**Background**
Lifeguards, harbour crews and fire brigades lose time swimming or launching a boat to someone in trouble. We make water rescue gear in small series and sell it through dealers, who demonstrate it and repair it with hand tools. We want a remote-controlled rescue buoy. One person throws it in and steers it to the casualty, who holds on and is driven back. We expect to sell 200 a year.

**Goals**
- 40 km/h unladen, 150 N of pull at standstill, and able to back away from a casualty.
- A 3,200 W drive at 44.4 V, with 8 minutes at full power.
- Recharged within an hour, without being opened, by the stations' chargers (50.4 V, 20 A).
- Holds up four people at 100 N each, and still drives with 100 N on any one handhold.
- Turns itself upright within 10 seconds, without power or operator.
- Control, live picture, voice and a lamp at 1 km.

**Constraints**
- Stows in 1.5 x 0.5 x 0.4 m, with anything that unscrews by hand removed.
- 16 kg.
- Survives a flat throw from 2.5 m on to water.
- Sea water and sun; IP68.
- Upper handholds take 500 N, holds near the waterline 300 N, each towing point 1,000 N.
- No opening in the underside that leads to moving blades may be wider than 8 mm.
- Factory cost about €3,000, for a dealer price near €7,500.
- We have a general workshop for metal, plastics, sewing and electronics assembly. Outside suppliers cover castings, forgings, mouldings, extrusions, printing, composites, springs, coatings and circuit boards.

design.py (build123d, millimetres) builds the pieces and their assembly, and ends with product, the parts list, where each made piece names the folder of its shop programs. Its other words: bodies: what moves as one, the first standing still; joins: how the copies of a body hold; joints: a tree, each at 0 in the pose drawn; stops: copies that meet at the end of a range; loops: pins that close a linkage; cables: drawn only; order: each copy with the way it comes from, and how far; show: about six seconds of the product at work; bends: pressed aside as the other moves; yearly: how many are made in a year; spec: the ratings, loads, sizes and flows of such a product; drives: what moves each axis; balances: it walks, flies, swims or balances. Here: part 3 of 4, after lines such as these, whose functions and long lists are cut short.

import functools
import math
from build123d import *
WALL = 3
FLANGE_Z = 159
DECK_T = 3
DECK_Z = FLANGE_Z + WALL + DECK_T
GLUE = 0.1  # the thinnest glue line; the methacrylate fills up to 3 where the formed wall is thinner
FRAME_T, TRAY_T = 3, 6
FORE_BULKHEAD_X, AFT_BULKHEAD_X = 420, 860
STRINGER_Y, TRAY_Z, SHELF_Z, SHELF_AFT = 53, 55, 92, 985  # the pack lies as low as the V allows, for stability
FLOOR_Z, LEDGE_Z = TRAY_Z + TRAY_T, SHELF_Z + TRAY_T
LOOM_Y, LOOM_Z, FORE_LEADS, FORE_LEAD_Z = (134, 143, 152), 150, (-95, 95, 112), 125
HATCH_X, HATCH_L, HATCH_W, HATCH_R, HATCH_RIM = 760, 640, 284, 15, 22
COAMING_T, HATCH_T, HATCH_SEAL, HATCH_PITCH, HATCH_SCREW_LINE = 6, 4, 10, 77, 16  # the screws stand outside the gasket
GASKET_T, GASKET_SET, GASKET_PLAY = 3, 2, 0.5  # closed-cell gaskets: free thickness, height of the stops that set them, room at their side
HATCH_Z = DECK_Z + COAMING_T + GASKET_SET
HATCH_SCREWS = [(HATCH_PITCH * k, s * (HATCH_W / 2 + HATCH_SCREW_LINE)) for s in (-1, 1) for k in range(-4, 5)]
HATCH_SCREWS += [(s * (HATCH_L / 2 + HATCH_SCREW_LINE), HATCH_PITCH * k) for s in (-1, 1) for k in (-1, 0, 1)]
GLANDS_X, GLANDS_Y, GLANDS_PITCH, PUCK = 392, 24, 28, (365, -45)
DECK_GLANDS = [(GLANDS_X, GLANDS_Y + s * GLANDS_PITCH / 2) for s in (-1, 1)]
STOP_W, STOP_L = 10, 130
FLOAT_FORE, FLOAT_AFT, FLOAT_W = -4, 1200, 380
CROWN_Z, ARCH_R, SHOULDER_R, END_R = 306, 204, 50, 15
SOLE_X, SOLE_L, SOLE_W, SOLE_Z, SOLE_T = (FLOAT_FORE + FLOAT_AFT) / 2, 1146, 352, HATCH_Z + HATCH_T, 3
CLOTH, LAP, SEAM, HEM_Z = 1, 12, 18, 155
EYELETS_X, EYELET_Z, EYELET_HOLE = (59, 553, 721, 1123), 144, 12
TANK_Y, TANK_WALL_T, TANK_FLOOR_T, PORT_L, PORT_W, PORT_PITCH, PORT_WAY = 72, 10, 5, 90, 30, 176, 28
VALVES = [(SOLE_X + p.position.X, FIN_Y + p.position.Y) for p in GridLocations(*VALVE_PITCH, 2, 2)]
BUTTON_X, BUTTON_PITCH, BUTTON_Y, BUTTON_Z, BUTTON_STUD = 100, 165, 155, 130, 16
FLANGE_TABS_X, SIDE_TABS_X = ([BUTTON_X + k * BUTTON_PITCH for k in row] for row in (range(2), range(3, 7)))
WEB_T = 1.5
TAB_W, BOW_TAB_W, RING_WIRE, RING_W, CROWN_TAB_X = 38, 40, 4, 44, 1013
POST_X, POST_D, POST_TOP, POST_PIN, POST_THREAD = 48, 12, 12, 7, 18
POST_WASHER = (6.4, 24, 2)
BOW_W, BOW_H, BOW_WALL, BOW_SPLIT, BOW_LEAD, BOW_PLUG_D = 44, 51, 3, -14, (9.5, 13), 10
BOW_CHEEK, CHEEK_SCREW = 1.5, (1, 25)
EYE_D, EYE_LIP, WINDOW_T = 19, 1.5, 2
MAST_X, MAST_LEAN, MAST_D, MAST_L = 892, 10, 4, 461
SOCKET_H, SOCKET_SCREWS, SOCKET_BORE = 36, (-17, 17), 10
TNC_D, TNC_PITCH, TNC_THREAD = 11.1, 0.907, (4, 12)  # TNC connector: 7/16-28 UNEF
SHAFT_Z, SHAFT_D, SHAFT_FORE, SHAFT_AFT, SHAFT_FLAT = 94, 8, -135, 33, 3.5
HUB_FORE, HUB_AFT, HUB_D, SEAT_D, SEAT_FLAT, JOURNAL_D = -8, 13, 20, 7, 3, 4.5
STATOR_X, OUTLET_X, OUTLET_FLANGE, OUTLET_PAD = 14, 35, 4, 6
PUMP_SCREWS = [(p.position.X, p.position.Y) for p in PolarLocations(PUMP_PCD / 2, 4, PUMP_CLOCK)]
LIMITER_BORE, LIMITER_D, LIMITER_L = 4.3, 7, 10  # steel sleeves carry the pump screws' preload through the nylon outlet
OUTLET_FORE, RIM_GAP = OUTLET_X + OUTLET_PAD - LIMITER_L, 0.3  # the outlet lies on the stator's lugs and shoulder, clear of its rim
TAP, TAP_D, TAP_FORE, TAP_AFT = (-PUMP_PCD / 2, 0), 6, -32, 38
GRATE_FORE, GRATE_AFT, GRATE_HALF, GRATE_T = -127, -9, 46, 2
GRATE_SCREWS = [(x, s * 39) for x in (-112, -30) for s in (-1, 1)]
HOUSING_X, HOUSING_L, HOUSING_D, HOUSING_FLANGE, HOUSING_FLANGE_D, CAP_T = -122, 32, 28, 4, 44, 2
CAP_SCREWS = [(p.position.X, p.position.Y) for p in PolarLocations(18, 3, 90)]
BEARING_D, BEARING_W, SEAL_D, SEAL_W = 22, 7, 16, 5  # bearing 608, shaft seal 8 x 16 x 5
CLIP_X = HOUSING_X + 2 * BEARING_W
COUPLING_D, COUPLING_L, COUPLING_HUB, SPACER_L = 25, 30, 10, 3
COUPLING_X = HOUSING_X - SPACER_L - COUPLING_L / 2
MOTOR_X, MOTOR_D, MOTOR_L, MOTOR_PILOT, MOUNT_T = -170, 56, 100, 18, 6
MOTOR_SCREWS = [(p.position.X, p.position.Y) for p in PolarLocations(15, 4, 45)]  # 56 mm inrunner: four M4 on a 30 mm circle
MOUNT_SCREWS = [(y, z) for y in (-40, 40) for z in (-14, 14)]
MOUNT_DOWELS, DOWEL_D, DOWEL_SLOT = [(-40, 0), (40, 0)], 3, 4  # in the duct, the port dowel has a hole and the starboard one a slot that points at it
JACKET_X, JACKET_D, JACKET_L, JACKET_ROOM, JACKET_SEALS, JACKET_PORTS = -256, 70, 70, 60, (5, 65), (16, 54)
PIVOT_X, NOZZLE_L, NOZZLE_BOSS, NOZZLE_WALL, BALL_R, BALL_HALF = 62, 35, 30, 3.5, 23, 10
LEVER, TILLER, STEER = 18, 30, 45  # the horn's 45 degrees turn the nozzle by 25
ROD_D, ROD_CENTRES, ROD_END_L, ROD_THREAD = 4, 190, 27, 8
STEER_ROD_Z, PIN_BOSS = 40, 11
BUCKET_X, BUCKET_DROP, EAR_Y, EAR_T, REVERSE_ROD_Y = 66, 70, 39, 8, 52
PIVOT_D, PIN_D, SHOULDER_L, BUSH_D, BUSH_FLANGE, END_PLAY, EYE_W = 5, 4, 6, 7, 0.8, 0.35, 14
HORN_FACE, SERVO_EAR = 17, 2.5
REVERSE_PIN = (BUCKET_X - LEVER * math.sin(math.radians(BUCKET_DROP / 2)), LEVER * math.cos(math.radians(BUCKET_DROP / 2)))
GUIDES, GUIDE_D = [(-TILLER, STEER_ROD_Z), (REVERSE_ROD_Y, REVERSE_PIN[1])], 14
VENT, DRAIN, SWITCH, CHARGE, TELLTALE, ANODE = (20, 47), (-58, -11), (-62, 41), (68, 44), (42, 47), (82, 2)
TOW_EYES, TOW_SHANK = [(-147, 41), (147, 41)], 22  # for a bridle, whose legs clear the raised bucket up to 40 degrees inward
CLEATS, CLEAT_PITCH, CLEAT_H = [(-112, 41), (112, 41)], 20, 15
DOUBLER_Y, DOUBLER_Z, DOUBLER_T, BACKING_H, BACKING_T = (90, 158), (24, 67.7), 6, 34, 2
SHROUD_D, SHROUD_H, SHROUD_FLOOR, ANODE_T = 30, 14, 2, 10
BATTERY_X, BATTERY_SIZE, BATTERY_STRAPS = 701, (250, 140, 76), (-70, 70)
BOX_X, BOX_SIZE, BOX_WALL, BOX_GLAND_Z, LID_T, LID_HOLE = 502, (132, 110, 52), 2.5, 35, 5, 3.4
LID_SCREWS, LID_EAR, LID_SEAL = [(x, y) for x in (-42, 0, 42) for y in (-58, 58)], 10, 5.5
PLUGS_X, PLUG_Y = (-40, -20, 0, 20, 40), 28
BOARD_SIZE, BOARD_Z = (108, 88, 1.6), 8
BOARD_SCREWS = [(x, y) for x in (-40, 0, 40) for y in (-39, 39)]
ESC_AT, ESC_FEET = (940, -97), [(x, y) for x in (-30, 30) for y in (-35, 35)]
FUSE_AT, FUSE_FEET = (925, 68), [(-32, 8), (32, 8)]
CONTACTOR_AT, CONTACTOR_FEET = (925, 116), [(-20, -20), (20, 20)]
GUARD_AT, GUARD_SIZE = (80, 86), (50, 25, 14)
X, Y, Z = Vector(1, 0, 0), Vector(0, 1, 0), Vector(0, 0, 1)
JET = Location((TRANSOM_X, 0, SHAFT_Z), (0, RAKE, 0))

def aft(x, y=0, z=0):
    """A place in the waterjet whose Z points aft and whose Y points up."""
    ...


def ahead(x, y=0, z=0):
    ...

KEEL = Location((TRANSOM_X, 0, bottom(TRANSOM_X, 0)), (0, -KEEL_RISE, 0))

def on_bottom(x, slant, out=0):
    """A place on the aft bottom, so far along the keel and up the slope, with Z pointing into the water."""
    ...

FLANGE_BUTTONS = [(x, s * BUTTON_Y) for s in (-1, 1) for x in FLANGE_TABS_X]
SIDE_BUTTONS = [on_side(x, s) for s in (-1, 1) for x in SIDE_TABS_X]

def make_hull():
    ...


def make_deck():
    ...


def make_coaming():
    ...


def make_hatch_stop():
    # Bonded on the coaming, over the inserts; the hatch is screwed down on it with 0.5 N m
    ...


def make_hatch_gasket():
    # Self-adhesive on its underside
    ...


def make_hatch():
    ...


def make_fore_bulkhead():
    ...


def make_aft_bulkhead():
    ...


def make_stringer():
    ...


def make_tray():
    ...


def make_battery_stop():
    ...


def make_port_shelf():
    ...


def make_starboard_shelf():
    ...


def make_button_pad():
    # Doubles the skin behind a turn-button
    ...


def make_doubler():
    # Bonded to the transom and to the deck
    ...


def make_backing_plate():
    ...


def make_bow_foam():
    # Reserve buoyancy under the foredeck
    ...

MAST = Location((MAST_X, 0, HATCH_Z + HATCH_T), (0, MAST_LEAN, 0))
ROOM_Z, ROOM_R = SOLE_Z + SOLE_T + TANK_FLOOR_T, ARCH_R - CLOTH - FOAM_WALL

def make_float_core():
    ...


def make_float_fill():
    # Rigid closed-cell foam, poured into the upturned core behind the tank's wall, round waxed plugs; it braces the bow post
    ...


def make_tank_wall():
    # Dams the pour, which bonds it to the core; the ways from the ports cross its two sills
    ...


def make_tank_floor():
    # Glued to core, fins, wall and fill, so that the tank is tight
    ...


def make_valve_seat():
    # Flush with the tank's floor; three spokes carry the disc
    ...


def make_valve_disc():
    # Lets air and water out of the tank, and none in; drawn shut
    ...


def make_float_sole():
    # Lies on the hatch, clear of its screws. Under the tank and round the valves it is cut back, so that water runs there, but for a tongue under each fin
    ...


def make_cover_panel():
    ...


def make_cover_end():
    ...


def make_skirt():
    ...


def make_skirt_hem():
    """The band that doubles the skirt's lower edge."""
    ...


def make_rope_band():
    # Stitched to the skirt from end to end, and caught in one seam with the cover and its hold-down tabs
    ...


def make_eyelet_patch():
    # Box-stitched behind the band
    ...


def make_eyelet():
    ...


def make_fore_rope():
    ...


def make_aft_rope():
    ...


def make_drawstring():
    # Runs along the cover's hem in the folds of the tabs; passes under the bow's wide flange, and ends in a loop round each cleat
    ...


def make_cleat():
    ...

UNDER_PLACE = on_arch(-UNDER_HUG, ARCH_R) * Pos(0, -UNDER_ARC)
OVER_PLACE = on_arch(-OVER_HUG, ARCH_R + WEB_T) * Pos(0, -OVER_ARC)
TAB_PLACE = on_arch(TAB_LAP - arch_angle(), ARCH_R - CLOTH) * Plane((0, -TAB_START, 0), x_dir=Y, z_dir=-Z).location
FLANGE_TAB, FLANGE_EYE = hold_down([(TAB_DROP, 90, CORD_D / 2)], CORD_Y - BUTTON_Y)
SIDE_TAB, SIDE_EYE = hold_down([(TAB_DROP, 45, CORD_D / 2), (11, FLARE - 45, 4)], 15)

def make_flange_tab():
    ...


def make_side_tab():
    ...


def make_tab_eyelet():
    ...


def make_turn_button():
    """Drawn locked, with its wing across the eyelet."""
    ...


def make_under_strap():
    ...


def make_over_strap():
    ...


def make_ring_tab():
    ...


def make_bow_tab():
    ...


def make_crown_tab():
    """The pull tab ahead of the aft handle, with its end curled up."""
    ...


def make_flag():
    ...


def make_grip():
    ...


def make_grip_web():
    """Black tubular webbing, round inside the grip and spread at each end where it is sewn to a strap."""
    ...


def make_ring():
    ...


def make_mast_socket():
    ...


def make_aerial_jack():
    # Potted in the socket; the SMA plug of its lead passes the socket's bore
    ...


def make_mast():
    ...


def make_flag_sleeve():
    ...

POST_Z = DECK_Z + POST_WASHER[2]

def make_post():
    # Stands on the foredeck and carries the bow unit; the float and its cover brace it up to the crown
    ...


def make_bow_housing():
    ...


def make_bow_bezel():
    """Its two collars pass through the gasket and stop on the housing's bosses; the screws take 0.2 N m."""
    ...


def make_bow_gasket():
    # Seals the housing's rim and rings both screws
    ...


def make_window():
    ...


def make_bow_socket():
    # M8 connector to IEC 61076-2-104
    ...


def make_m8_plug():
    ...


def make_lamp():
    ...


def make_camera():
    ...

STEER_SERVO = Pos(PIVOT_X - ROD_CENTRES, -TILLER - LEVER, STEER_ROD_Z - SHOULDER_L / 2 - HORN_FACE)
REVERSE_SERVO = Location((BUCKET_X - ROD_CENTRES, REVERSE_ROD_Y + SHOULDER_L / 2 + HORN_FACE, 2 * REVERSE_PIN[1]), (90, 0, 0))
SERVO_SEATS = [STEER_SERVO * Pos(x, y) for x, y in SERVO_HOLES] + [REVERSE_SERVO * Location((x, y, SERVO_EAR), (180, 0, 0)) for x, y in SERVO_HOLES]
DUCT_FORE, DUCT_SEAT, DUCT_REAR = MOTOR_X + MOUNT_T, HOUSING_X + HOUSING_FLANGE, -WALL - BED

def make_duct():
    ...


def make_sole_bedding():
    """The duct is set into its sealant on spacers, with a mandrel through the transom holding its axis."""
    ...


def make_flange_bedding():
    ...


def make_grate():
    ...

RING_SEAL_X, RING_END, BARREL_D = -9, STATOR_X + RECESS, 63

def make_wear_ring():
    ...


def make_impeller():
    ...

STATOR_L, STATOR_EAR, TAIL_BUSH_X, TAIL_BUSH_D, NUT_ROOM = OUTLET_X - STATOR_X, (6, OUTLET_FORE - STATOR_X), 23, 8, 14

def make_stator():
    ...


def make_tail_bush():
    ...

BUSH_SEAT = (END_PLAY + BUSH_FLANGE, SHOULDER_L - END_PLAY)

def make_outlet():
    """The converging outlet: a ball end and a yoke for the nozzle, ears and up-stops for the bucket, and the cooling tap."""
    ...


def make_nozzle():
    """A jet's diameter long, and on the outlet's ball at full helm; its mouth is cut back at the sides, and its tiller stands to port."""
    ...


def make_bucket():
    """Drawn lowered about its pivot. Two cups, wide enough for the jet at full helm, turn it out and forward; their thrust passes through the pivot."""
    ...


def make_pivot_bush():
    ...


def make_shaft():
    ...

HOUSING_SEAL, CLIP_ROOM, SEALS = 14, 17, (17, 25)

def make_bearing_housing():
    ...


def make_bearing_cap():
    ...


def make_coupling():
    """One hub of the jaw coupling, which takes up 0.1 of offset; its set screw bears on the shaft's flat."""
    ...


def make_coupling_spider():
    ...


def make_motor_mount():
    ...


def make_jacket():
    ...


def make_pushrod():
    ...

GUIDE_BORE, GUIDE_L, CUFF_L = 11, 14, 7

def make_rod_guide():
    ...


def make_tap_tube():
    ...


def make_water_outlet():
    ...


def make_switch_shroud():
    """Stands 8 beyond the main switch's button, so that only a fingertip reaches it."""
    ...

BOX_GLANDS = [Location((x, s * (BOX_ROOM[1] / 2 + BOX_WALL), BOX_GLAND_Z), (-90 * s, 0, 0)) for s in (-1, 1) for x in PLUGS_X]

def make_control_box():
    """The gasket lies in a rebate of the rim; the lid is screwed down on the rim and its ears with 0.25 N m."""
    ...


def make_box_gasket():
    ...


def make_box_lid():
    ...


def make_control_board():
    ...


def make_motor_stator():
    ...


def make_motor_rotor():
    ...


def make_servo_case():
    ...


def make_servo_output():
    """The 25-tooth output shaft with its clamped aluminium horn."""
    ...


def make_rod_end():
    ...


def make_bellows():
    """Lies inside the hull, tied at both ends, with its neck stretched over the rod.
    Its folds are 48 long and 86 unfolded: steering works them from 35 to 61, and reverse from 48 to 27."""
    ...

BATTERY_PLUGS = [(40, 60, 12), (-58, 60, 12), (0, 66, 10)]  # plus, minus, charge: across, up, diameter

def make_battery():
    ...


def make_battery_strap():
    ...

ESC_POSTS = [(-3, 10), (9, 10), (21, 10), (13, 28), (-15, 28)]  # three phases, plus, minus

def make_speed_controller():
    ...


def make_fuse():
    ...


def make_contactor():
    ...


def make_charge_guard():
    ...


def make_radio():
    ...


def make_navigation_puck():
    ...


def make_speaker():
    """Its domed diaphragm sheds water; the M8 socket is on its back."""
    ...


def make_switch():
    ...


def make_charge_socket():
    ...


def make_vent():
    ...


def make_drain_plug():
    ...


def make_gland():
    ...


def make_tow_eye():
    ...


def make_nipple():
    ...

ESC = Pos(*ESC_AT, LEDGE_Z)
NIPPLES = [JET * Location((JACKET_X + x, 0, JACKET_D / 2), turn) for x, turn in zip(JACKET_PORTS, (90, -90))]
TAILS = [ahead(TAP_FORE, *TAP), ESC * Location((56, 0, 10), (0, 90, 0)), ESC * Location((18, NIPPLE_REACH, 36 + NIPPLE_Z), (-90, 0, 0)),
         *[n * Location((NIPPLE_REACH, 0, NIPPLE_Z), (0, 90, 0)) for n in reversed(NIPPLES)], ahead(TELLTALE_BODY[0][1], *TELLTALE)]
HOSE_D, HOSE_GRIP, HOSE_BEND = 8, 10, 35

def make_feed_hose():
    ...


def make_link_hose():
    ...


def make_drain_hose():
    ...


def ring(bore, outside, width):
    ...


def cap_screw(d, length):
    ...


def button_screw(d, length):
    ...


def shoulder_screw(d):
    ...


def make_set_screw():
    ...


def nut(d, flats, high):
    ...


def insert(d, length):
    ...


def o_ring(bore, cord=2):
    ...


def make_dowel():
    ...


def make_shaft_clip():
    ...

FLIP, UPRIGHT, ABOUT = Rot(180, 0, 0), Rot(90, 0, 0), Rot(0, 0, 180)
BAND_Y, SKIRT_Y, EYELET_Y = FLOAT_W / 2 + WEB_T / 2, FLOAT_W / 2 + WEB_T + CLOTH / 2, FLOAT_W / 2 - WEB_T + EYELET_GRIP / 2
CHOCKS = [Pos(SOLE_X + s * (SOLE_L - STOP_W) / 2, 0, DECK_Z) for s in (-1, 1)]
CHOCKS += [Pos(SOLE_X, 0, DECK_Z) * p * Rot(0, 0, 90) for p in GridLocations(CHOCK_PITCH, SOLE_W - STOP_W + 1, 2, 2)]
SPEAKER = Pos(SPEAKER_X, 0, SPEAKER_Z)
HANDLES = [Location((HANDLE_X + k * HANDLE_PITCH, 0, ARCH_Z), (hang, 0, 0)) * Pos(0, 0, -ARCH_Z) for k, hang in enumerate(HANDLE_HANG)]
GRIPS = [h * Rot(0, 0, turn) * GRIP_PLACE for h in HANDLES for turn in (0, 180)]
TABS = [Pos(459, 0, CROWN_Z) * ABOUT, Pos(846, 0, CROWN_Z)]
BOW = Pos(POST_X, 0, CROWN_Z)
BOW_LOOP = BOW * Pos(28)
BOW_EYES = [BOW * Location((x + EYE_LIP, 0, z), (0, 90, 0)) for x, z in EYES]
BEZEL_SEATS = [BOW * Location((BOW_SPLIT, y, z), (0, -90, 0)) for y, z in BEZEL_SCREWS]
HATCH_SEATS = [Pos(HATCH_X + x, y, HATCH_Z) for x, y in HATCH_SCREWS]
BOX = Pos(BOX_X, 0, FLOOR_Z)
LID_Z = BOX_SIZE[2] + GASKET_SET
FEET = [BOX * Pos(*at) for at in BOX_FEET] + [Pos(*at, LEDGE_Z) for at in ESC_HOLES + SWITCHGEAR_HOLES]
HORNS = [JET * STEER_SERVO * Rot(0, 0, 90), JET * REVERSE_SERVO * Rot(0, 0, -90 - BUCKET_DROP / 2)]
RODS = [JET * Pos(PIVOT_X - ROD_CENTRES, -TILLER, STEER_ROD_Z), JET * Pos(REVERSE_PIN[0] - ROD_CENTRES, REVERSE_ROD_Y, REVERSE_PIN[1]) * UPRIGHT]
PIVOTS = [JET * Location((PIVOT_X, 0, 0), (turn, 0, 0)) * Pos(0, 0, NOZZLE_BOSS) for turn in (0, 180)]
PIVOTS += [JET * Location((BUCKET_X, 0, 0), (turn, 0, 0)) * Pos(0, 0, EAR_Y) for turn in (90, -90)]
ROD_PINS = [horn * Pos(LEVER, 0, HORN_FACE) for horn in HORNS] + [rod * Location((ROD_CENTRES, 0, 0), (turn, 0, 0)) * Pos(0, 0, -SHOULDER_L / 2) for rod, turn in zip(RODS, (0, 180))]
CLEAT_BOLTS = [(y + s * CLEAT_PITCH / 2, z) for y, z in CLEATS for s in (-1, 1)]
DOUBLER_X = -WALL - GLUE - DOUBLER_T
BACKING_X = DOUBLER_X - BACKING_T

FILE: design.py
FLANGE_TABS, SIDE_TABS = ([Location((x, 0, 0), turn) * TAB_PLACE for turn in (180, 0) for x in row] for row in (FLANGE_TABS_X, SIDE_TABS_X))
BUTTONS = [Pos(*at, FLANGE_Z) * FLIP for at in FLANGE_BUTTONS] + SIDE_BUTTONS
BUTTON_PADS = [p * FLIP * Pos(0, 0, WALL + GLUE / 2) for p in SIDE_BUTTONS]
BUTTON_SEATS = [Pos(*at, DECK_Z) for at in FLANGE_BUTTONS] + [p * Pos(0, 0, FRAME_T) for p in BUTTON_PADS]
HUBS = [aft(COUPLING_X - COUPLING_L / 2), ahead(COUPLING_X + COUPLING_L / 2)]
GUARD = Plane((AFT_BULKHEAD_X, *GUARD_AT), x_dir=-Y, z_dir=-X).location
BOW_SEATS, CHEEK_SEATS = ([BOW * Location((x, s * (BOW_W / 2 + BOW_CHEEK), z), (-90 * s, 0, 0)) for s in (-1, 1)] for x, z in ((0, POST_PIN), CHEEK_SCREW))

if __name__ == "__main__":
    cover_end, skirt, eyelet, fore_rope, aft_rope, stringer, stop = make_cover_end(), make_skirt(), make_eyelet(), make_fore_rope(), make_aft_rope(), make_stringer(), make_battery_stop()
    under, over, grip, web, tab, dee, cleat, window = make_under_strap(), make_over_strap(), make_grip(), make_grip_web(), make_ring_tab(), make_ring(), make_cleat(), make_window()
    servo, output, pushrod, rod_end, guide, bellows = make_servo_case(), make_servo_output(), make_pushrod(), make_rod_end(), make_rod_guide(), make_bellows()
    bush, set_screw, gland, nipple = make_pivot_bush(), make_set_screw(), make_gland(), make_nipple()
    flange_tab, side_tab, tab_eyelet, button, pad = make_flange_tab(), make_side_tab(), make_tab_eyelet(), make_turn_button(), make_button_pad()
    hem, doubler, backing, hub = make_skirt_hem(), make_doubler(), make_backing_plate(), make_coupling()
    band, patch, valve_seat, valve_disc, m8_plug = make_rope_band(), make_eyelet_patch(), make_valve_seat(), make_valve_disc(), make_m8_plug()
    assembly = Compound(children=[
        Location() * make_hull(),  # Hull-1
        Pos(0, 0, FLANGE_Z + WALL) * make_deck(),  # Deck-1
        Plane.YZ.offset(FORE_BULKHEAD_X).location * make_fore_bulkhead(),  # Fore bulkhead-1
        Plane.YZ.offset(AFT_BULKHEAD_X).location * make_aft_bulkhead(),  # Aft bulkhead-1
        *[Pos(0, s * STRINGER_Y + FRAME_T / 2) * UPRIGHT * stringer for s in (-1, 1)],  # Stringer
        Pos(0, 0, TRAY_Z) * make_tray(),  # Tray-1

        *[Pos(BATTERY_X + s * ((BATTERY_SIZE[0] + STOP_W) / 2 + 0.5), 0, FLOOR_Z) * stop for s in (-1, 1)],  # Battery stop
        Pos(0, 0, SHELF_Z) * make_port_shelf(),  # Port shelf-1
        Pos(0, 0, SHELF_Z) * make_starboard_shelf(),  # Starboard shelf-1
        Pos(0, 0, FLANGE_Z + WALL) * make_bow_foam(),  # Bow foam-1
        Pos(HATCH_X, 0, DECK_Z) * make_coaming(),  # Coaming-1
        Pos(HATCH_X, 0, DECK_Z + COAMING_T) * make_hatch_gasket(),  # Hatch gasket-1
        Pos(HATCH_X, 0, DECK_Z + COAMING_T) * make_hatch_stop(),  # Hatch stop-1
        Pos(HATCH_X, 0, HATCH_Z) * make_hatch(),  # Hatch-1
        *[p * Pos(0, 0, -GASKET_SET) * insert(4, 6) for p in HATCH_SEATS],  # Hatch insert
        *[p * Pos(0, 0, HATCH_T) * ring(4.3, 9, 0.8) for p in HATCH_SEATS],  # Hatch washer
        *[p * Pos(0, 0, HATCH_T + 0.8) * button_screw(4, 12) for p in HATCH_SEATS],  # Hatch screw
        *[p * stop for p in CHOCKS],  # Float chock
        *[p * button for p in BUTTONS],  # Turn button
        *[p * pad for p in BUTTON_PADS],  # Button pad
        *[p * ring(5.3, 10, 1) for p in BUTTON_SEATS],  # Button washer
        *[p * Pos(0, 0, 1) * nut(5, 8, 6.2) for p in BUTTON_SEATS],  # Button nut

        Location() * make_float_core(),  # Float core-1
        Location() * make_float_fill(),  # Float fill-1
        Pos(0, TANK_Y) * UPRIGHT * make_tank_wall(),  # Tank wall-1
        Pos(0, 0, ROOM_Z - TANK_FLOOR_T) * make_tank_floor(),  # Tank floor-1
        *[Pos(*at, ROOM_Z - TANK_FLOOR_T) * valve_seat for at in VALVES],  # Valve seat
        *[Pos(*at, ROOM_Z - TANK_FLOOR_T) * valve_disc for at in VALVES],  # Valve disc
        Pos(0, 0, SOLE_Z) * make_float_sole(),  # Float sole-1
        Location() * make_cover_panel(),  # Cover panel-1
        *[p * cover_end for p in (Pos(FLOAT_FORE), Pos(FLOAT_AFT) * ABOUT)],  # Cover end
        *[Pos(0, s * SKIRT_Y + CLOTH / 2) * UPRIGHT * skirt for s in (-1, 1)],  # Skirt
        *[Pos(0, s * (SKIRT_Y + CLOTH) + CLOTH / 2) * UPRIGHT * hem for s in (-1, 1)],  # Skirt hem
        *[Pos(0, s * BAND_Y + WEB_T / 2) * UPRIGHT * band for s in (-1, 1)],  # Rope band
        *[Pos(x, s * (BAND_Y - WEB_T) + WEB_T / 2, EYELET_Z) * UPRIGHT * patch for s in (-1, 1) for x in EYELETS_X],  # Eyelet patch
        *[Pos(x, s * EYELET_Y, EYELET_Z) * UPRIGHT * eyelet for s in (-1, 1) for x in EYELETS_X],  # Eyelet
        *[Location((sum(EYELETS_X[:2]) / 2, s * EYELET_Y, EYELET_Z), 90 + 90 * s) * fore_rope for s in (-1, 1)],  # Fore rope
        *[Location((sum(EYELETS_X[2:]) / 2, s * EYELET_Y, EYELET_Z), 90 + 90 * s) * aft_rope for s in (-1, 1)],  # Aft rope
        Location() * make_drawstring(),  # Drawstring-1
        *[p * flange_tab for p in FLANGE_TABS],  # Flange tab
        *[p * side_tab for p in SIDE_TABS],  # Side tab
        *[p * eye * tab_eyelet for row, eye in ((FLANGE_TABS, FLANGE_EYE), (SIDE_TABS, SIDE_EYE)) for p in row],  # Tab eyelet
        *[h * UNDER_PLACE * under for h in HANDLES],  # Under strap
        *[h * OVER_PLACE * over for h in HANDLES],  # Over strap
        *[p * grip for p in GRIPS],  # Grip
        *[p * web for p in GRIPS],  # Grip web
        *[p * tab for p in TABS],  # Ring tab
        BOW_LOOP * ABOUT * make_bow_tab(),  # Bow tab-1
        Pos(CROWN_TAB_X, 0, CROWN_Z) * ABOUT * make_crown_tab(),  # Crown tab-1
        *[p * Pos(0, 0, WEB_T + 2.1) * dee for p in TABS],  # Ring
        BOW_LOOP * Location((-5.2, 0, 12.5), (0, 12.3, 0)) * dee,  # Ring-3

        Pos(POST_X, 0, POST_Z) * make_post(),  # Bow post-1
        *[Pos(POST_X, 0, z) * FLIP * ring(*POST_WASHER) for z in (FLANGE_Z, POST_Z)],  # Post washer
        Pos(POST_X, 0, FLANGE_Z - POST_WASHER[2]) * FLIP * button_screw(6, 25),  # Post screw-1
        BOW * make_bow_housing(),  # Bow housing-1
        BOW * make_bow_bezel(),  # Bow bezel-1
        BOW * Plane.YZ.offset(BOW_SPLIT - GASKET_T).location * make_bow_gasket(),  # Bow gasket-1
        *[p * window for p in BOW_EYES],  # Window
        BOW_EYES[0] * Pos(0, 0, WINDOW_T) * make_lamp(),  # Lamp-1
        BOW_EYES[1] * Pos(0, 0, WINDOW_T) * make_camera(),  # Camera-1
        *[p * insert(3, 5) for p in BEZEL_SEATS],  # Bezel insert
        *[p * Pos(0, 0, 10) * cap_screw(3, 16) for p in BEZEL_SEATS],  # Bezel screw
        *[p * button_screw(3, 22) for p in BOW_SEATS],  # Bow screw
        *[p * insert(3, 5) for p in CHEEK_SEATS],  # Cheek insert
        *[p * ring(3.2, 7, 0.5) for p in CHEEK_SEATS],  # Cheek washer
        *[p * Pos(0, 0, 0.5) * button_screw(3, 6) for p in CHEEK_SEATS],  # Cheek screw
        BOW * Pos(*BOW_LEAD) * make_bow_socket(),  # Bow socket-1
        BOW * Pos(*BOW_LEAD) * m8_plug,  # Bow plug-1
        Pos(MAST.position) * make_mast_socket(),  # Mast socket-1
        *[Pos(MAST_X, y, HATCH_Z + HATCH_T) * FLIP * insert(4, 6) for y in SOCKET_SCREWS],  # Socket insert
        *[Pos(MAST_X, y, HATCH_Z) * FLIP * button_screw(4, 10) for y in SOCKET_SCREWS],  # Socket screw
        MAST * Pos(0, 0, SOCKET_H) * make_aerial_jack(),  # Aerial jack-1
        MAST * make_mast(),  # Mast-1
        MAST * Pos(0, 0, MAST_L) * make_flag_sleeve(),  # Flag sleeve-1
        MAST * Pos(0, -2.5, MAST_L) * UPRIGHT * make_flag(),  # Flag-1

        JET * make_duct(),  # Intake duct-1
        JET * make_sole_bedding(),  # Sole bedding-1
        aft(DUCT_REAR) * make_flange_bedding(),  # Flange bedding-1
        KEEL * make_grate(),  # Grate-1
        *[on_bottom(*at, GRATE_T) * button_screw(4, 14) for at in GRATE_SCREWS],  # Grate screw
        aft(0) * make_wear_ring(),  # Wear ring-1
        aft(RING_SEAL_X) * o_ring(55),  # Pump O-ring-1
        aft(HUB_FORE) * make_impeller(),  # Impeller-1
        aft(HUB_AFT) * nut(6, 10, 7),  # Impeller nut-1
        aft(STATOR_X) * make_stator(),  # Pump stator-1
        aft(TAIL_BUSH_X) * make_tail_bush(),  # Tail bush-1
        JET * make_outlet(),  # Outlet-1
        *[aft(OUTLET_FORE, *at) * ring(LIMITER_BORE, LIMITER_D, LIMITER_L) for at in PUMP_SCREWS],  # Pump sleeve
        *[aft(OUTLET_X + OUTLET_PAD, *at) * ring(4.3, 9, 0.8) for at in PUMP_SCREWS],  # Pump washer
        *[aft(OUTLET_X + OUTLET_PAD + 0.8, *at) * cap_screw(4, 55) for at in PUMP_SCREWS],  # Pump screw
        aft(0) * make_shaft(),  # Shaft-1
        aft(CLIP_X) * make_shaft_clip(),  # Shaft clip-1
        aft(HOUSING_X) * make_bearing_housing(),  # Bearing housing-1
        aft(HOUSING_X + HOUSING_SEAL) * o_ring(25),  # Housing O-ring-1
        *[aft(HOUSING_X + x) * ring(SHAFT_D, SEAL_D, SEAL_W) for x in SEALS],  # Shaft seal
        *[aft(HOUSING_X + k * BEARING_W) * ring(12.5, BEARING_D, BEARING_W) for k in range(2)],  # Bearing outer
        *[aft(HOUSING_X + k * BEARING_W) * ring(SHAFT_D, 12.5, BEARING_W) for k in range(2)],  # Bearing inner
        aft(HOUSING_X - CAP_T) * make_bearing_cap(),  # Bearing cap-1
        *[ahead(HOUSING_X - CAP_T, *at) * cap_screw(3, 12) for at in CAP_SCREWS],  # Cap screw
        aft(HOUSING_X - SPACER_L) * ring(SHAFT_D + 0.1, 12, SPACER_L),  # Shaft spacer-1
        *[p * hub for p in HUBS],  # Coupling
        HUBS[0] * Pos(0, 0, COUPLING_HUB) * make_coupling_spider(),  # Coupling spider-1
        *[p * Location((0, SHAFT_FLAT + 6, COUPLING_HUB / 2), (-90, 0, 0)) * set_screw for p in HUBS],  # Set screw
        aft(MOTOR_X) * make_motor_mount(),  # Motor mount-1
        *[aft(MOTOR_X, *at) * make_dowel() for at in MOUNT_DOWELS],  # Dowel
        *[ahead(MOTOR_X, *at) * cap_screw(4, 16) for at in MOUNT_SCREWS],  # Mount screw
        aft(MOTOR_X) * make_motor_stator(),  # Motor stator-1
        aft(MOTOR_X) * make_motor_rotor(),  # Motor rotor-1
        *[aft(MOTOR_X + MOUNT_T, *at) * cap_screw(4, 12) for at in MOTOR_SCREWS],  # Motor screw
        aft(JACKET_X) * make_jacket(),  # Water jacket-1
        *[aft(JACKET_X + x) * o_ring(MOTOR_D) for x in JACKET_SEALS],  # Jacket O-ring
        *[p * nipple for p in NIPPLES],  # Nipple
        aft(TAP_FORE, *TAP) * make_tap_tube(),  # Tap tube-1
        aft(0, *TELLTALE) * make_water_outlet(),  # Water outlet-1
        Location() * make_feed_hose(),  # Feed hose-1
        Location() * make_link_hose(),  # Link hose-1
        Location() * make_drain_hose(),  # Drain hose-1
        *[p * Pos(0, 0, -9) * ring(HOSE_D - 0.3, HOSE_D + 1, 4) for p in TAILS],  # Hose clip

        JET * Pos(PIVOT_X) * make_nozzle(),  # Nozzle-1
        JET * Location((BUCKET_X, 0, 0), (0, -BUCKET_DROP, 0)) * make_bucket(),  # Bucket-1
        *[p * Pos(0, 0, BUSH_SEAT[0]) * bush for p in PIVOTS],  # Pivot bush
        *[p * shoulder_screw(PIVOT_D) for p in PIVOTS],  # Pivot screw
        *[p * insert(4, 6) for p in PIVOTS[:2]],  # Pivot insert
        *[p * insert(4, 8) for p in PIVOTS[2:]],  # Ear insert
        *[p * insert(3, 8) for p in ROD_PINS[2:]],  # Lever insert
        *[JET * p * servo for p in (STEER_SERVO, REVERSE_SERVO)],  # Servo
        *[p * output for p in HORNS],  # Servo horn
        *[JET * p * Pos(0, 0, SERVO_EAR) * cap_screw(3, 8) for p in SERVO_SEATS],  # Servo screw
        *[p * Pos(ROD_END_L - ROD_THREAD) * pushrod for p in RODS],  # Pushrod
        *[p * end * rod_end for p in RODS for end in (Location(), Pos(ROD_CENTRES) * ABOUT)],  # Rod end
        *[p * end * Location((ROD_END_L, 0, 0), (0, 90, 0)) * nut(ROD_D, 7, 3.2) for p in RODS for end in (Location(), Pos(ROD_CENTRES) * ABOUT)],  # Lock nut
        *[p * shoulder_screw(PIN_D) for p in ROD_PINS],  # Rod pin
        *[aft(0, *at) * guide for at in GUIDES],  # Rod guide
        *[ahead(CUFF_L - GUIDE_L, *at) * bellows for at in GUIDES],  # Bellows

        *[aft(0, *at) * cleat for at in CLEATS],  # Cleat
        *[aft(CLEAT_H, *at) * button_screw(4, 35) for at in CLEAT_BOLTS],  # Cleat screw
        *[p * doubler for p in (ahead(DOUBLER_X + DOUBLER_T), aft(DOUBLER_X))],  # Doubler
        *[p * backing for p in (ahead(DOUBLER_X), aft(BACKING_X))],  # Backing plate
        *[ahead(BACKING_X, *at) * ring(4.3, 9, 0.8) for at in CLEAT_BOLTS],  # Cleat washer
        *[ahead(BACKING_X - 0.8, *at) * nut(4, 7, 5) for at in CLEAT_BOLTS],  # Cleat nut
        *[aft(0, *at) * make_tow_eye() for at in TOW_EYES],  # Tow eye
        *[ahead(BACKING_X, *at) * ring(6.4, 12, 1.6) for at in TOW_EYES],  # Tow washer
        *[ahead(BACKING_X - 1.6, *at) * nut(6, 10, 7) for at in TOW_EYES],  # Tow nut
        aft(0, *ANODE) * ring(5.5, 30, ANODE_T),  # Anode-1
        aft(ANODE_T, *ANODE) * button_screw(5, 25),  # Anode screw-1
        ahead(-WALL, *ANODE) * ring(5.3, 10, 1),  # Anode washer-1
        ahead(-WALL - 1, *ANODE) * nut(5, 8, 6.2),  # Anode nut-1
        aft(0, *VENT) * make_vent(),  # Vent-1
        aft(0, *DRAIN) * make_drain_plug(),  # Drain plug-1
        *[ahead(-WALL, *at) * nut(12, 18, 6) for at in (VENT, DRAIN)],  # Transom nut
        aft(0, *SWITCH) * make_switch_shroud(),  # Switch shroud-1
        aft(SHROUD_FLOOR, *SWITCH) * make_switch(),  # Main switch-1
        aft(0, *CHARGE) * make_charge_socket(),  # Charge socket-1
        *[ahead(-WALL, *at) * nut(19, 22, 3) for at in (SWITCH, CHARGE)],  # Panel nut
        *[Pos(*at, DECK_Z) * gland for at in DECK_GLANDS],  # Deck gland
        Pos(*PUCK, DECK_Z) * make_navigation_puck(),  # Navigation unit-1
        *[Pos(*at, DECK_Z - DECK_T) * FLIP * nut(12, 18, 6) for at in (*DECK_GLANDS, PUCK)],  # Deck nut
        SPEAKER * make_speaker(),  # Speaker-1
        SPEAKER * m8_plug,  # Speaker plug-1

        Pos(BATTERY_X, 0, FLOOR_Z) * make_battery(),  # Battery-1
        *[Pos(BATTERY_X + x, 0, FLOOR_Z) * make_battery_strap() for x in BATTERY_STRAPS],  # Battery strap
        ESC * make_speed_controller(),  # Speed controller-1
        Pos(*FUSE_AT, LEDGE_Z) * make_fuse(),  # Fuse-1
        Pos(*CONTACTOR_AT, LEDGE_Z) * make_contactor(),  # Contactor-1
        GUARD * make_charge_guard(),  # Charge guard-1
        *[p * insert(4, 6) for p in FEET],  # Foot insert
        *[p * Pos(0, 0, 4) * cap_screw(4, 10) for p in FEET],  # Foot screw
        BOX * make_control_box(),  # Control box-1
        BOX * Pos(0, 0, BOARD_Z) * make_control_board(),  # Control board-1
        *[BOX * Pos(*at, BOARD_Z) * insert(3, 5) for at in BOARD_SCREWS],  # Board insert
        *[BOX * Pos(*at, BOARD_Z + BOARD_SIZE[2]) * cap_screw(3, 6) for at in BOARD_SCREWS],  # Board screw
        *[BOX * p * gland for p in BOX_GLANDS],  # Box gland
        *[BOX * p * Location((0, 0, -BOX_WALL), (180, 0, 30)) * nut(12, 18, 6) for p in BOX_GLANDS],  # Gland nut
        BOX * Pos(0, 0, BOX_SIZE[2]) * make_box_gasket(),  # Box gasket-1
        BOX * Pos(0, 0, LID_Z) * make_box_lid(),  # Box lid-1
        *[BOX * Pos(*at, LID_Z) * insert(3, 5) for at in LID_SCREWS],  # Lid insert
        *[BOX * Pos(*at, LID_Z + LID_T) * ring(3.2, 7, 0.5) for at in LID_SCREWS],  # Lid washer
        *[BOX * Pos(*at, LID_Z + LID_T + 0.5) * cap_screw(3, 10) for at in LID_SCREWS],  # Lid screw
        BOX * Pos(0, 0, LID_Z + LID_T) * make_radio(),  # Radio-1
    ])


# ---------------------------------------------------------------- product

def copies(name, *numbers):
    """copies("Pin", 3) is Pin-1 to Pin-3; copies("Pin", 2, 3) is Pin-2 to Pin-3."""
    return [f"{name}-{k}" for k in range(numbers[0] if len(numbers) > 1 else 1, numbers[-1] + 1)]


def made(name, material, finish, **more):
    return {name: {"folder": name.lower().replace(" ", "_"), "material": material, "finish": finish, **more}}


def standard(size, *names):
    finish = {} if size.startswith(("INSERT", "ORING", "GLAND", "NYLON")) else {"material": STAINLESS, "finish": "stainless steel"}
    return {name: {"bought": size, **finish} for name in names}


def unit(name, what, finish, grams, **more):
    return {name: {"bought": what, "finish": finish, "grams": grams, **more}}


def thread(male, d, pitch, start, end):
    return {"male": male, "d": d, "pitch": pitch, "from": list(start), "to": list(end)}


def joined(names, to, how):
    return [[name, to, how] for name in names]


def put(names, way=None, travel=30, **more):
    step = {"put": [names] if isinstance(names, str) else names, **more}
    return step if way is None else {**step, "from": list(way), "travel": travel}


def lowered(names, way, travel):
    """Lowered into the hull, then pushed home."""
    return put(names, path=[list(way * travel), [0, 0, 200]])


def group(name, *steps):
    return {"group": name, "steps": list(steps)}


def axis_of(place):
    return Plane(place).z_dir


def buttoned(k):
    """Bolts a turn-button on."""
    way = axis_of(BUTTONS[k - 1])
    return [put(f"Turn button-{k}", way), put(f"Button washer-{k}", -way), put(f"Button nut-{k}", -way)]


def jet(x, y=0, z=0):
    return list((JET * Pos(x, y, z)).position)


def cable(d, colour, *points):
    return {"d": d, "finish": f"{colour} rubber", "through": [["hull", list(at), list(way)] for at, way in points]}


def from_box(plug, side):
    """From a plug on the board out through its gland."""
    x, z = BOX_X + PLUGS_X[plug], FLOOR_Z + BOX_GLAND_Z
    return [((x, side * PLUG_Y, FLOOR_Z + BOARD_Z + 3), Z), ((x, side * PLUG_Y, z - 12), Z), ((x, side * (PLUG_Y + 12), z), Y * side), ((x, side * 75, z), Y * side)]


def forward(hole):
    """Through the fore bulkhead."""
    return [((FORE_BULKHEAD_X + x, FORE_LEADS[hole], FORE_LEAD_Z), -X) for x in (8, -6)]


def on_deck(x, y):
    """Up through a deck gland, over in a hollow of the float, and down to run forward on the deck."""
    return [((x, y, 152), Z), ((x, y, 190), Z), ((x - 13, y, 203), -X), ((x - 26, y, 188), -Z), ((x - 44, y, 170), -X)]


def loom(plug, side, hole):
    """On from the gland, high along the hull's side and through the aft bulkhead."""
    y = side * LOOM_Y[hole]
    return [*from_box(plug, side), ((620, y, LOOM_Z), X), ((AFT_BULKHEAD_X + 12, y, LOOM_Z), X)]


ASTERN, UP = Plane(JET).x_dir, Plane(JET).z_dir
STAINLESS, ALUMINIUM = "stainless steel 316", "aluminium 6061-T6"
RED, SKIRT_RED, YELLOW, WEBBING, BLACK = "#f4503f fabric", "#e8403a fabric", "#f59a1c plastic", "#fbc43c fabric", "black plastic"
MOTOR = "brushless inrunner motor 56 x 100, 360 rpm/V, 44.4 V 3200 W"
SERVO = "waterproof metal-gear servo 40 x 20 with 25T horn, 6.8 V 2.3 A, 3.3 N m"
JAW_COUPLING = "jaw coupling 25 x 30, bores 8, 5 N m, 17,000 rpm"
VALVE = "mushroom non-return valve, bore 36, with silicone disc, opens at 30 Pa"
SEALANT = "elastic polyurethane marine adhesive sealant"
BEARING = "sealed stainless ball bearing 608-2RS, 8 x 22 x 7"
BATTERY_AFT = BATTERY_X + BATTERY_SIZE[0] / 2 + 10
ESC_ENDS = [(ESC_AT[0] - 50, ESC_AT[1] + y, LEDGE_Z + z) for y, z in ESC_POSTS]
PACK_ENDS = [(BATTERY_AFT, y, FLOOR_Z + z) for y, z, _ in BATTERY_PLUGS]
GUARD_ENDS = [(GUARD * Pos(x, GUARD_SIZE[1] / 2, 10)).position for x in (18, -18)]
COIL_END = (CONTACTOR_AT[0] - 16, CONTACTOR_AT[1] + 12, LEDGE_Z + 40)
HOLD_DOWNS = copies("Flange tab", len(FLANGE_TABS)) + copies("Side tab", len(SIDE_TABS))

product = {
    "name": "Remote-controlled water rescue boat",
    "yearly": 200,
    "pieces": {
        **made("Hull", "ASA", YELLOW), **made("Deck", "ASA", YELLOW), **made("Coaming", "ASA", YELLOW), **made("Hatch", "ASA", YELLOW),
        **made("Hatch stop", "ASA", YELLOW), **made("Hatch gasket", "foam", "black foam"), **made("Float chock", "ASA", YELLOW, folder="battery_stop"),
        **made("Fore bulkhead", "ASA", "light grey plastic"), **made("Aft bulkhead", "ASA", "light grey plastic"), **made("Stringer", "ASA", "light grey plastic"),
        **made("Tray", "ASA", "light grey plastic"), **made("Battery stop", "ASA", "light grey plastic"),
        **made("Port shelf", "ASA", "light grey plastic"), **made("Starboard shelf", "ASA", "light grey plastic"),
        **made("Button pad", "ASA", "light grey plastic"), **made("Doubler", "ASA", "light grey plastic"), **made("Backing plate", STAINLESS, "stainless steel"),
        **made("Float core", "foam", "white foam"), **made("Float sole", "foam", "white foam"), **made("Bow foam", "foam", "white foam"),
        **made("Tank wall", "foam", "white foam"), **made("Tank floor", "foam", "white foam"),
        **made("Rope band", "fabric", SKIRT_RED), **made("Eyelet patch", "fabric", SKIRT_RED), **made("Crown tab", "fabric", WEBBING),
        **made("Cover panel", "fabric", RED), **made("Cover end", "fabric", RED), **made("Skirt", "fabric", SKIRT_RED),
        **made("Skirt hem", "fabric", SKIRT_RED), **made("Flange tab", "fabric", SKIRT_RED), **made("Side tab", "fabric", SKIRT_RED),
        **made("Under strap", "fabric", WEBBING), **made("Over strap", "fabric", WEBBING), **made("Ring tab", "fabric", WEBBING),
        **made("Bow tab", "fabric", "#f5822a fabric"), **made("Grip", "rubber EPDM", "black rubber"),
        **made("Flag", "fabric", "#f5322c fabric"), **made("Flag sleeve", "PA12", "white plastic"), **made("Mast socket", "PA12", BLACK),
        **made("Bow post", ALUMINIUM, "black anodised aluminium"), **made("Bow housing", "PA12", "black paint"), **made("Bow bezel", "PA12", "black paint"),
        **made("Bow gasket", "foam", "black foam"), **made("Window", "acrylic", "clear"), **made("Cleat", "PA12", BLACK), **made("Switch shroud", "PA12", BLACK),
        **made("Intake duct", "aluminium A356", "dark grey paint"), **made("Grate", STAINLESS, "stainless steel"),
        **made("Wear ring", ALUMINIUM, "anodised aluminium"), **made("Impeller", STAINLESS, "stainless steel"),
        **made("Pump stator", "aluminium A356", "dark grey paint"), **made("Tail bush", "acetal (POM)", "white plastic"),
        **made("Outlet", "PA12", "dark grey plastic"), **made("Nozzle", "PA12", "grey plastic"), **made("Bucket", "PA12", "dark grey plastic"),
        **made("Pivot bush", "acetal (POM)", "white plastic"), **made("Shaft", STAINLESS, "stainless steel"),
        **made("Bearing housing", ALUMINIUM, "anodised aluminium"), **made("Bearing cap", STAINLESS, "stainless steel"),
        **made("Motor mount", ALUMINIUM, "anodised aluminium"),
        **made("Water jacket", ALUMINIUM, "black anodised aluminium"), **made("Tap tube", STAINLESS, "stainless steel"),
        **made("Water outlet", ALUMINIUM, "anodised aluminium"), **made("Pushrod", STAINLESS, "stainless steel"), **made("Rod guide", ALUMINIUM, "anodised aluminium"),
        **made("Control box", "PA12", "grey plastic"), **made("Box gasket", "foam", "black foam"), **made("Box lid", "ASA", "light grey plastic"),
        **made("Control board", "FR4", "green plastic"),

        **unit("Eyelet", "stainless sail eyelet 8 mm, long neck, with spur washer", "stainless steel", 4, material=STAINLESS),
        **unit("Fore rope", "braided polyester rope 8 mm, 850 long", "#f6ece6 fabric", 36, material="fabric"),
        **unit("Aft rope", "braided polyester rope 8 mm, 750 long", "#f6ece6 fabric", 32, material="fabric"),
        **unit("Drawstring", "braided polyester cord 4 mm", "white fabric", 35, material="fabric"),
        **unit("Grip web", "tubular polyester webbing 25 mm", "black fabric", 9, material="fabric"),
        **unit("Ring", "welded D-ring 40 x 4", "stainless steel", 15, material=STAINLESS),

        **unit("Turn button", "marine turn-button fastener with stud M5 x 16", "stainless steel", 14, material=STAINLESS, threads=[thread(True, 5, 0.8, (0, 0, 0), (0, 0, -BUTTON_STUD))]),
        **unit("Tab eyelet", "oval turn-button eyelet 17 x 11", "stainless steel", 3, material=STAINLESS),
        **unit("Float fill", "two-part rigid polyurethane buoyancy foam, closed-cell, 32 kg/m3", "#e8dcae foam", 730, material="foam"),
        **unit("Valve seat", VALVE, BLACK, 2, material="ABS"), **unit("Valve disc", VALVE, "grey rubber", 2, material="silicone"),
        **unit("Sole bedding", SEALANT, "black rubber", 44, material="TPU"), **unit("Flange bedding", SEALANT, "black rubber", 6, material="TPU"),
        **unit("Post washer", "penny washer 6.4 x 24 x 2", "stainless steel", 7, material=STAINLESS),
        **unit("Mast", "glass-fibre whip aerial with sealed TNC plug", BLACK, 30, threads=[thread(False, TNC_D, TNC_PITCH, *[(0, 0, SOCKET_H + z) for z in TNC_THREAD])]),
        **unit("Aerial jack", "sealed TNC panel jack with 700 mm of coaxial lead and SMA plug", "nickel", 25, threads=[thread(True, TNC_D, TNC_PITCH, *[(0, 0, z) for z in TNC_THREAD])]),
        **unit("Bow socket", "four-pole M8 panel connector with leads, IP68", "nickel", 5, threads=[thread(True, 8, 1, (0, 0, 0), (0, 0, -8))]),
        **{name: {"bought": f"{poles}-pole M8 connector moulded on its lead, IP68", "finish": BLACK, "grams": 6, "threads": [thread(False, 8, 1, (0, 0, -2), (0, 0, -8))]}
           for name, poles in (("Bow plug", "four"), ("Speaker plug", "three"))},
        **unit("Lamp", "potted LED lamp 19 mm, 12 V 1 W", "aluminium", 10), **unit("Camera", "potted video camera 19 mm, 12 V 0.7 W", BLACK, 8),
        **unit("Motor stator", MOTOR, "black anodised aluminium", 740, threads=[thread(False, 4, 0.7, (*at, 0), (*at, -8)) for at in MOTOR_SCREWS]),
        **unit("Motor rotor", MOTOR, "stainless steel", 360),
        **unit("Servo", SERVO, BLACK, 60), **unit("Servo horn", SERVO, "red anodised aluminium", 8, threads=[thread(False, 3, 0.5, (LEVER, 0, HORN_FACE), (LEVER, 0, HORN_FACE - 4.5))]),
        **unit("Rod end", "rod end M4, bore 4", BLACK, 2, material="PA6", threads=[thread(False, ROD_D, 0.7, (ROD_END_L, 0, 0), (ROD_END_L - ROD_THREAD - 2, 0, 0))]),
        **unit("Bellows", "pushrod bellows 14 x 4 x 64, with two ties", "black rubber", 5, material="rubber EPDM"),
        **unit("Bearing outer", BEARING, "stainless steel", 8), **unit("Bearing inner", BEARING, "stainless steel", 4),
        **unit("Shaft seal", "FKM radial shaft seal 8 x 16 x 5 with stainless spring, packed with grease", "black rubber", 2, material="rubber FKM"),
        **unit("Coupling", JAW_COUPLING, "aluminium", 14, threads=[thread(False, 5, 0.8, *[(0, d / 2, COUPLING_HUB / 2) for d in (COUPLING_D, SHAFT_D)])]),
        **unit("Coupling spider", JAW_COUPLING, "red plastic", 3), **unit("Shaft spacer", "spacer ring 8 x 12 x 3", "stainless steel", 1.5, material=STAINLESS),
        **unit("Pump sleeve", "compression limiter 4.3 x 7 x 10", "stainless steel", 2, material=STAINLESS),
        **unit("Anode", "zinc disc anode 30 x 10", "zinc", 48, material="zinc"),
        **unit("Nipple", "elbow hose nipple M5", "stainless steel", 5, material=STAINLESS, threads=[thread(True, 5, 0.8, (0, 0, 0), (0, 0, -5))]),
        **unit("Feed hose", "silicone hose 5 x 8, 170 long", "yellow rubber", 6, material="silicone"),
        **unit("Link hose", "silicone hose 5 x 8, 85 long", "yellow rubber", 3, material="silicone"),
        **unit("Drain hose", "silicone hose 5 x 8, 270 long", "yellow rubber", 10, material="silicone"),
        **unit("Hose clip", "spring hose clip 8 mm", "stainless steel", 0.5, material=STAINLESS),
        **unit("Tow eye", "eye bolt M6 x 22", "stainless steel", 20, material=STAINLESS, threads=[thread(True, 6, 1, (0, 0, 0), (0, 0, -TOW_SHANK))]),
        **unit("Vent", "membrane vent M12 with seal, IP68", BLACK, 3, threads=[thread(True, 12, 1.5, (0, 0, 0), (0, 0, -10))]),
        **unit("Drain plug", "drain socket M12 with plug and seal", BLACK, 5, threads=[thread(True, 12, 1.5, (0, 0, 0), (0, 0, -10))]),
        **unit("Speaker", "sealed loudspeaker 42 mm with M8 socket, 8 ohm 2 W, IP68", BLACK, 45, threads=[thread(True, 8, 1, (0, 0, 0), (0, 0, -8))]),
        **unit("Navigation unit", "satellite receiver with compass and inertial sensor, 3.3 V 0.3 W, IP68", BLACK, 55, threads=[thread(True, 12, 1.5, (0, 0, 0), (0, 0, -11))]),
        **unit("Main switch", "latching push switch 19 mm, 60 V 5 A, IP68", "stainless steel", 25, threads=[thread(True, 19, 1, (0, 0, 0), (0, 0, -14))]),
        **unit("Charge socket", "two-pole panel socket with cap, 60 V 25 A, IP68", BLACK, 25, threads=[thread(True, 19, 1, (0, 0, 0), (0, 0, -14))]),
        **unit("Panel nut", "panel nut M19 x 1", "stainless steel", 3, material=STAINLESS, threads=[thread(False, 19, 1, (0, 0, 0), (0, 0, 3))]),
        **unit("Battery", "sealed lithium battery pack 44.4 V 16 Ah with protection board, thermistor and anti-spark plugs", "blue plastic", 4400),
        **unit("Battery strap", "webbing strap 25 mm with buckle", "black fabric", 18, material="fabric"),
        **unit("Speed controller", "potted water-cooled brushless speed controller with speed limiter, 60 V 130 A", "black anodised aluminium", 360),
        **unit("Fuse", "fuse 125 A 58 V in covered holder", BLACK, 70), **unit("Contactor", "sealed contactor 150 A, coil 12 V 3 W", BLACK, 190),
        **unit("Charge guard", "potted ideal diode with 25 A fuse, 60 V", BLACK, 35),
        **unit("Radio", "sealed radio link for control, video and voice, 12 V 6 W", "anodised aluminium", 130),

        **standard("DIN6799 6", "Shaft clip"), **standard("ISO2338 3x12", "Dowel"),
        **standard("ORING 55x2", "Pump O-ring"), **standard("ORING 25x2", "Housing O-ring"), **standard("ORING 56x2", "Jacket O-ring"),
        **standard("GLAND M12", "Deck gland", "Box gland"), **standard("ISO4035 M12x1.5", "Transom nut", "Deck nut", "Gland nut"),
        **standard("INSERT M3x5", "Bezel insert", "Cheek insert", "Board insert", "Lid insert"), **standard("INSERT M3x8", "Lever insert"),
        **standard("INSERT M4x6", "Pivot insert", "Socket insert", "Foot insert", "Hatch insert"), **standard("INSERT M4x8", "Ear insert"),
        **standard("ISO7380 M4x12", "Hatch screw"), **standard("ISO7089 M3", "Lid washer"), **standard("NYLON M3", "Cheek washer"),
        **standard("ISO4762 M3x6", "Board screw"), **standard("ISO4762 M3x8", "Servo screw"), **standard("ISO4762 M3x10", "Lid screw"),
        **standard("ISO4762 M3x12", "Cap screw"), **standard("ISO4762 M3x16", "Bezel screw"), **standard("ISO4762 M4x10", "Foot screw"),
        **standard("ISO4762 M4x12", "Motor screw"), **standard("ISO4762 M4x16", "Mount screw"), **standard("ISO4762 M4x55", "Pump screw"),
        **standard("ISO7380 M3x22", "Bow screw"), **standard("ISO7380 M4x10", "Socket screw"), **standard("ISO7380 M4x14", "Grate screw"),
        **standard("ISO7380 M4x35", "Cleat screw"), **standard("ISO7380 M6x25", "Post screw"), **standard("ISO4026 M5x6", "Set screw"),
        **standard("ISO4032 M4", "Lock nut"), **standard("ISO10511 M4", "Cleat nut"), **standard("ISO7040 M6", "Impeller nut", "Tow nut"),
        **standard("ISO7089 M4", "Cleat washer", "Pump washer", "Hatch washer"), **standard("ISO7089 M6", "Tow washer"), **standard("ISO7089 M5", "Button washer", "Anode washer"),
        **standard("ISO7040 M5", "Button nut", "Anode nut"), **standard("ISO7380 M5x25", "Anode screw"), **standard("ISO7380 M3x6", "Cheek screw"),
        **{name: {"bought": f"low-head shoulder screw {d} x {SHOULDER_L}, M{d - 1}, with locking patch", "material": STAINLESS, "finish": "stainless steel",
                  "threads": [thread(True, d - 1, pitch, (0, 0, 0), (0, 0, -d))]} for name, d, pitch in (("Pivot screw", PIVOT_D, 0.7), ("Rod pin", PIN_D, 0.5))},
    },
    "bodies": {
        "hull": [],
        "rotor": ["Motor rotor-1", *copies("Coupling", 2), "Coupling spider-1", *copies("Set screw", 2), "Shaft spacer-1", "Shaft-1", "Shaft clip-1",
                  *copies("Bearing inner", 2), "Impeller-1", "Impeller nut-1"],
        "steering horn": ["Servo horn-1", "Rod pin-1"],
        "steering rod": ["Pushrod-1", *copies("Rod end", 2), *copies("Lock nut", 2)],
        "nozzle": ["Nozzle-1", *copies("Pivot screw", 2), *copies("Pivot insert", 2), "Lever insert-1", "Rod pin-3"],
        "reverse horn": ["Servo horn-2", "Rod pin-2"],
        "reverse rod": ["Pushrod-2", *copies("Rod end", 3, 4), *copies("Lock nut", 3, 4)],
        "bucket": ["Bucket-1", *copies("Pivot bush", 3, 4), "Lever insert-2", "Rod pin-4"],
    },
    # Screws in metal take threadlocker; nipples, cleats, tow eyes and all screws through the skin are bedded in sealant
    "joins": [
        *joined(["Deck-1", "Fore bulkhead-1", "Aft bulkhead-1", *copies("Stringer", 2), *copies("Rod guide", 2), "Water outlet-1"], "Hull-1", "glue"),
        *joined([*copies("Button pad", len(BUTTON_PADS)), *copies("Doubler", 2), "Switch shroud-1"], "Hull-1", "glue"), *joined(copies("Doubler", 2), "Deck-1", "glue"),
        *[[f"{bed} bedding-1", to, "glue"] for bed in ("Sole", "Flange") for to in ("Hull-1", "Intake duct-1")], ["Charge guard-1", "Aft bulkhead-1", "glue"],
        *joined([*copies("Stringer", 2), *copies("Battery stop", 2)], "Tray-1", "glue"),
        *joined(["Stringer-1", "Aft bulkhead-1"], "Port shelf-1", "glue"), *joined(["Stringer-2", "Aft bulkhead-1"], "Starboard shelf-1", "glue"),
        *joined(["Coaming-1", "Bow foam-1", *copies("Float chock", len(CHOCKS))], "Deck-1", "glue"), ["Mast socket-1", "Hatch-1", "glue"],
        *joined(["Hatch stop-1", "Hatch gasket-1"], "Coaming-1", "glue"),
        # All brass inserts are knurled and set with heat
        *joined(copies("Hatch insert", len(HATCH_SCREWS)), "Coaming-1", "press"),
        *joined([*copies("Cover end", 2), *copies("Rope band", 2), *copies("Under strap", 3), *copies("Ring tab", 2), "Bow tab-1", "Crown tab-1", *HOLD_DOWNS], "Cover panel-1", "sew"),
        *[[f"{name}-{k}", f"Skirt-{k}", "sew"] for name in ("Skirt hem", "Rope band") for k in (1, 2)],
        *[[f"Tab eyelet-{k}", to, how] for k, name in enumerate(HOLD_DOWNS, 1) for to, how in ((name, "crimp"), (f"Turn button-{k}", "linked"))],
        *[[f"Over strap-{k}", f"Under strap-{k}", "sew"] for k in (1, 2, 3)],
        *[[f"Grip web-{k + 1}", f"{strap} strap-{k // 2 + 1}", "sew"] for k in range(6) for strap in ("Under", "Over")],
        *[[f"Grip-{k}", f"Grip web-{k}", "overmould"] for k in range(1, 7)],
        *[[f"Eyelet patch-{k + 1}", f"Rope band-{k // 4 + 1}", "sew"] for k in range(8)],
        *[[f"Eyelet-{k + 1}", ply, "crimp"] for k in range(8) for ply in (f"Skirt-{k // 4 + 1}", f"Rope band-{k // 4 + 1}", f"Eyelet patch-{k + 1}")],
        # The drawstring runs free in the tabs' folds, and is fast only at the cleats
        ["Drawstring-1", "Cleat-1", "tie"], ["Drawstring-1", "Cleat-2", "tie"], *joined(["Float fill-1", "Tank wall-1", "Tank floor-1"], "Float core-1", "glue"),
        *joined(["Float fill-1", "Tank wall-1", "Float sole-1", *copies("Valve seat", len(VALVES))], "Tank floor-1", "glue"), ["Speaker-1", "Float core-1", "press"],
        *joined([*copies("Window", 2), "Lamp-1", "Camera-1"], "Bow bezel-1", "glue"), *joined(copies("Bezel insert", 2) + copies("Cheek insert", 2), "Bow housing-1", "press"),
        ["Bow socket-1", "Bow housing-1", "glue"], ["Aerial jack-1", "Mast socket-1", "glue"],
        *joined(copies("Socket insert", 2), "Mast socket-1", "press"), ["Flag sleeve-1", "Mast-1", "glue"], ["Flag-1", "Flag sleeve-1", "glue"],
        ["Tap tube-1", "Intake duct-1", "glue"], ["Tail bush-1", "Pump stator-1", "press"], ["Shaft clip-1", "Shaft-1", "snap"],
        # Seals, inner rings and dowels are drawn at their nominal sizes; their grip comes from H7, k5 and m6
        *joined(copies("Shaft seal", 2), "Bearing housing-1", "press"), *joined(copies("Bearing inner", 2), "Shaft-1", "press"),
        *joined(copies("Dowel", 2), "Motor mount-1", "press"),
        # The jacket holds by the friction of its O-rings, squeezed by a fifth, and the hoses are stretched over their barbs
        *joined(copies("Jacket O-ring", 2), "Water jacket-1", "press"), *joined(copies("Jacket O-ring", 2), "Motor stator-1", "press"),
        *[[f"Hose clip-{k + 1}", f"{('Feed', 'Link', 'Drain')[k // 2]} hose-1", "clamp"] for k in range(6)],
        *joined(["Tap tube-1", "Speed controller-1"], "Feed hose-1", "press"), *joined(["Speed controller-1", "Nipple-2"], "Link hose-1", "press"),
        *joined(["Nipple-1", "Water outlet-1"], "Drain hose-1", "press"),
        *joined([*copies("Pivot bush", 2), *copies("Ear insert", 2)], "Outlet-1", "press"), *joined([*copies("Pivot insert", 2), "Lever insert-1"], "Nozzle-1", "press"),
        *joined([*copies("Pivot bush", 3, 4), "Lever insert-2"], "Bucket-1", "press"), ["Bellows-1", "Rod guide-1", "glue"], ["Bellows-2", "Rod guide-2", "glue"],
        *joined(copies("Foot insert", 4), "Tray-1", "press"), *joined(copies("Foot insert", 5, 8), "Port shelf-1", "press"),
        *joined(copies("Foot insert", 9, 12), "Starboard shelf-1", "press"), *joined([*copies("Board insert", 6), *copies("Lid insert", 6)], "Control box-1", "press"),
        # The straps are buckled, and the radio sits on foam tape
        *joined(copies("Battery strap", 2), "Battery-1", "tie"), *joined(copies("Battery strap", 2), "Tray-1", "tie"), ["Radio-1", "Box lid-1", "glue"],
    ],
    "joints": [
        {"name": "impeller", "type": "hinge", "on": "hull", "moves": "rotor", "at": jet(CLIP_X), "axis": list(ASTERN)},
        {"name": "steering", "type": "hinge", "on": "hull", "moves": "steering horn", "at": list(HORNS[0].position), "axis": list(UP), "range": [-STEER, STEER]},
        {"name": "steering link", "type": "hinge", "on": "steering horn", "moves": "steering rod", "at": list(RODS[0].position), "axis": list(UP)},
        {"name": "nozzle", "type": "hinge", "on": "hull", "moves": "nozzle", "at": jet(PIVOT_X), "axis": list(UP)},
        {"name": "reverse", "type": "hinge", "on": "hull", "moves": "reverse horn", "at": list(HORNS[1].position), "axis": [0, -1, 0], "range": [0, BUCKET_DROP]},
        {"name": "reverse link", "type": "hinge", "on": "reverse horn", "moves": "reverse rod", "at": list(RODS[1].position), "axis": [0, 1, 0]},
        {"name": "bucket", "type": "hinge", "on": "hull", "moves": "bucket", "at": jet(BUCKET_X), "axis": [0, 1, 0]},
    ],
    "loops": [{"between": ["steering rod", "nozzle"], "at": jet(PIVOT_X, -TILLER, STEER_ROD_Z), "axis": list(UP)},
              {"between": ["reverse rod", "bucket"], "at": jet(REVERSE_PIN[0], REVERSE_ROD_Y, REVERSE_PIN[1]), "axis": [0, 1, 0]}],
    "stops": [{"joint": "reverse", "at": 0, "between": ["Bucket-1", "Outlet-1"]}],
    # Each bellows is tied to its rod and folds with it
    "bends": [["Bellows-1", "Pushrod-1"], ["Bellows-2", "Pushrod-2"]],
    # At rest cavitation caps the pull near 180 N, and at half of that astern.
    # When the intake draws air, the speed controller's limiter holds motor and coupling to 16,000 rpm.
    # The nozzle asks up to 2 N m, which is 0.95 at the servo. The lowered bucket is balanced, and is shifted at low throttle.
    "drives": [{"joint": "impeller", "by": ["Motor stator-1", "Motor rotor-1"], "rated": 2.1, "peak": 2.7, "speed": 86400},
               {"joint": "steering", "by": ["Servo-1", "Servo horn-1"], "rated": 1.1, "peak": 3.3, "speed": 400},
               {"joint": "reverse", "by": ["Servo-2", "Servo horn-2"], "rated": 1.1, "peak": 3.3, "speed": 400}],
    # It floats level at 118 of draught with 90 of metacentric height. Heeled by a swimmer, the ports stay above water and the valves shut, so the tank is dry.
    # Upside down the ports lie 70 under water, the tank fills, and the boat rolls upright with a righting arm of 6 or more all the way; then the tank drains.
    "balances": True,
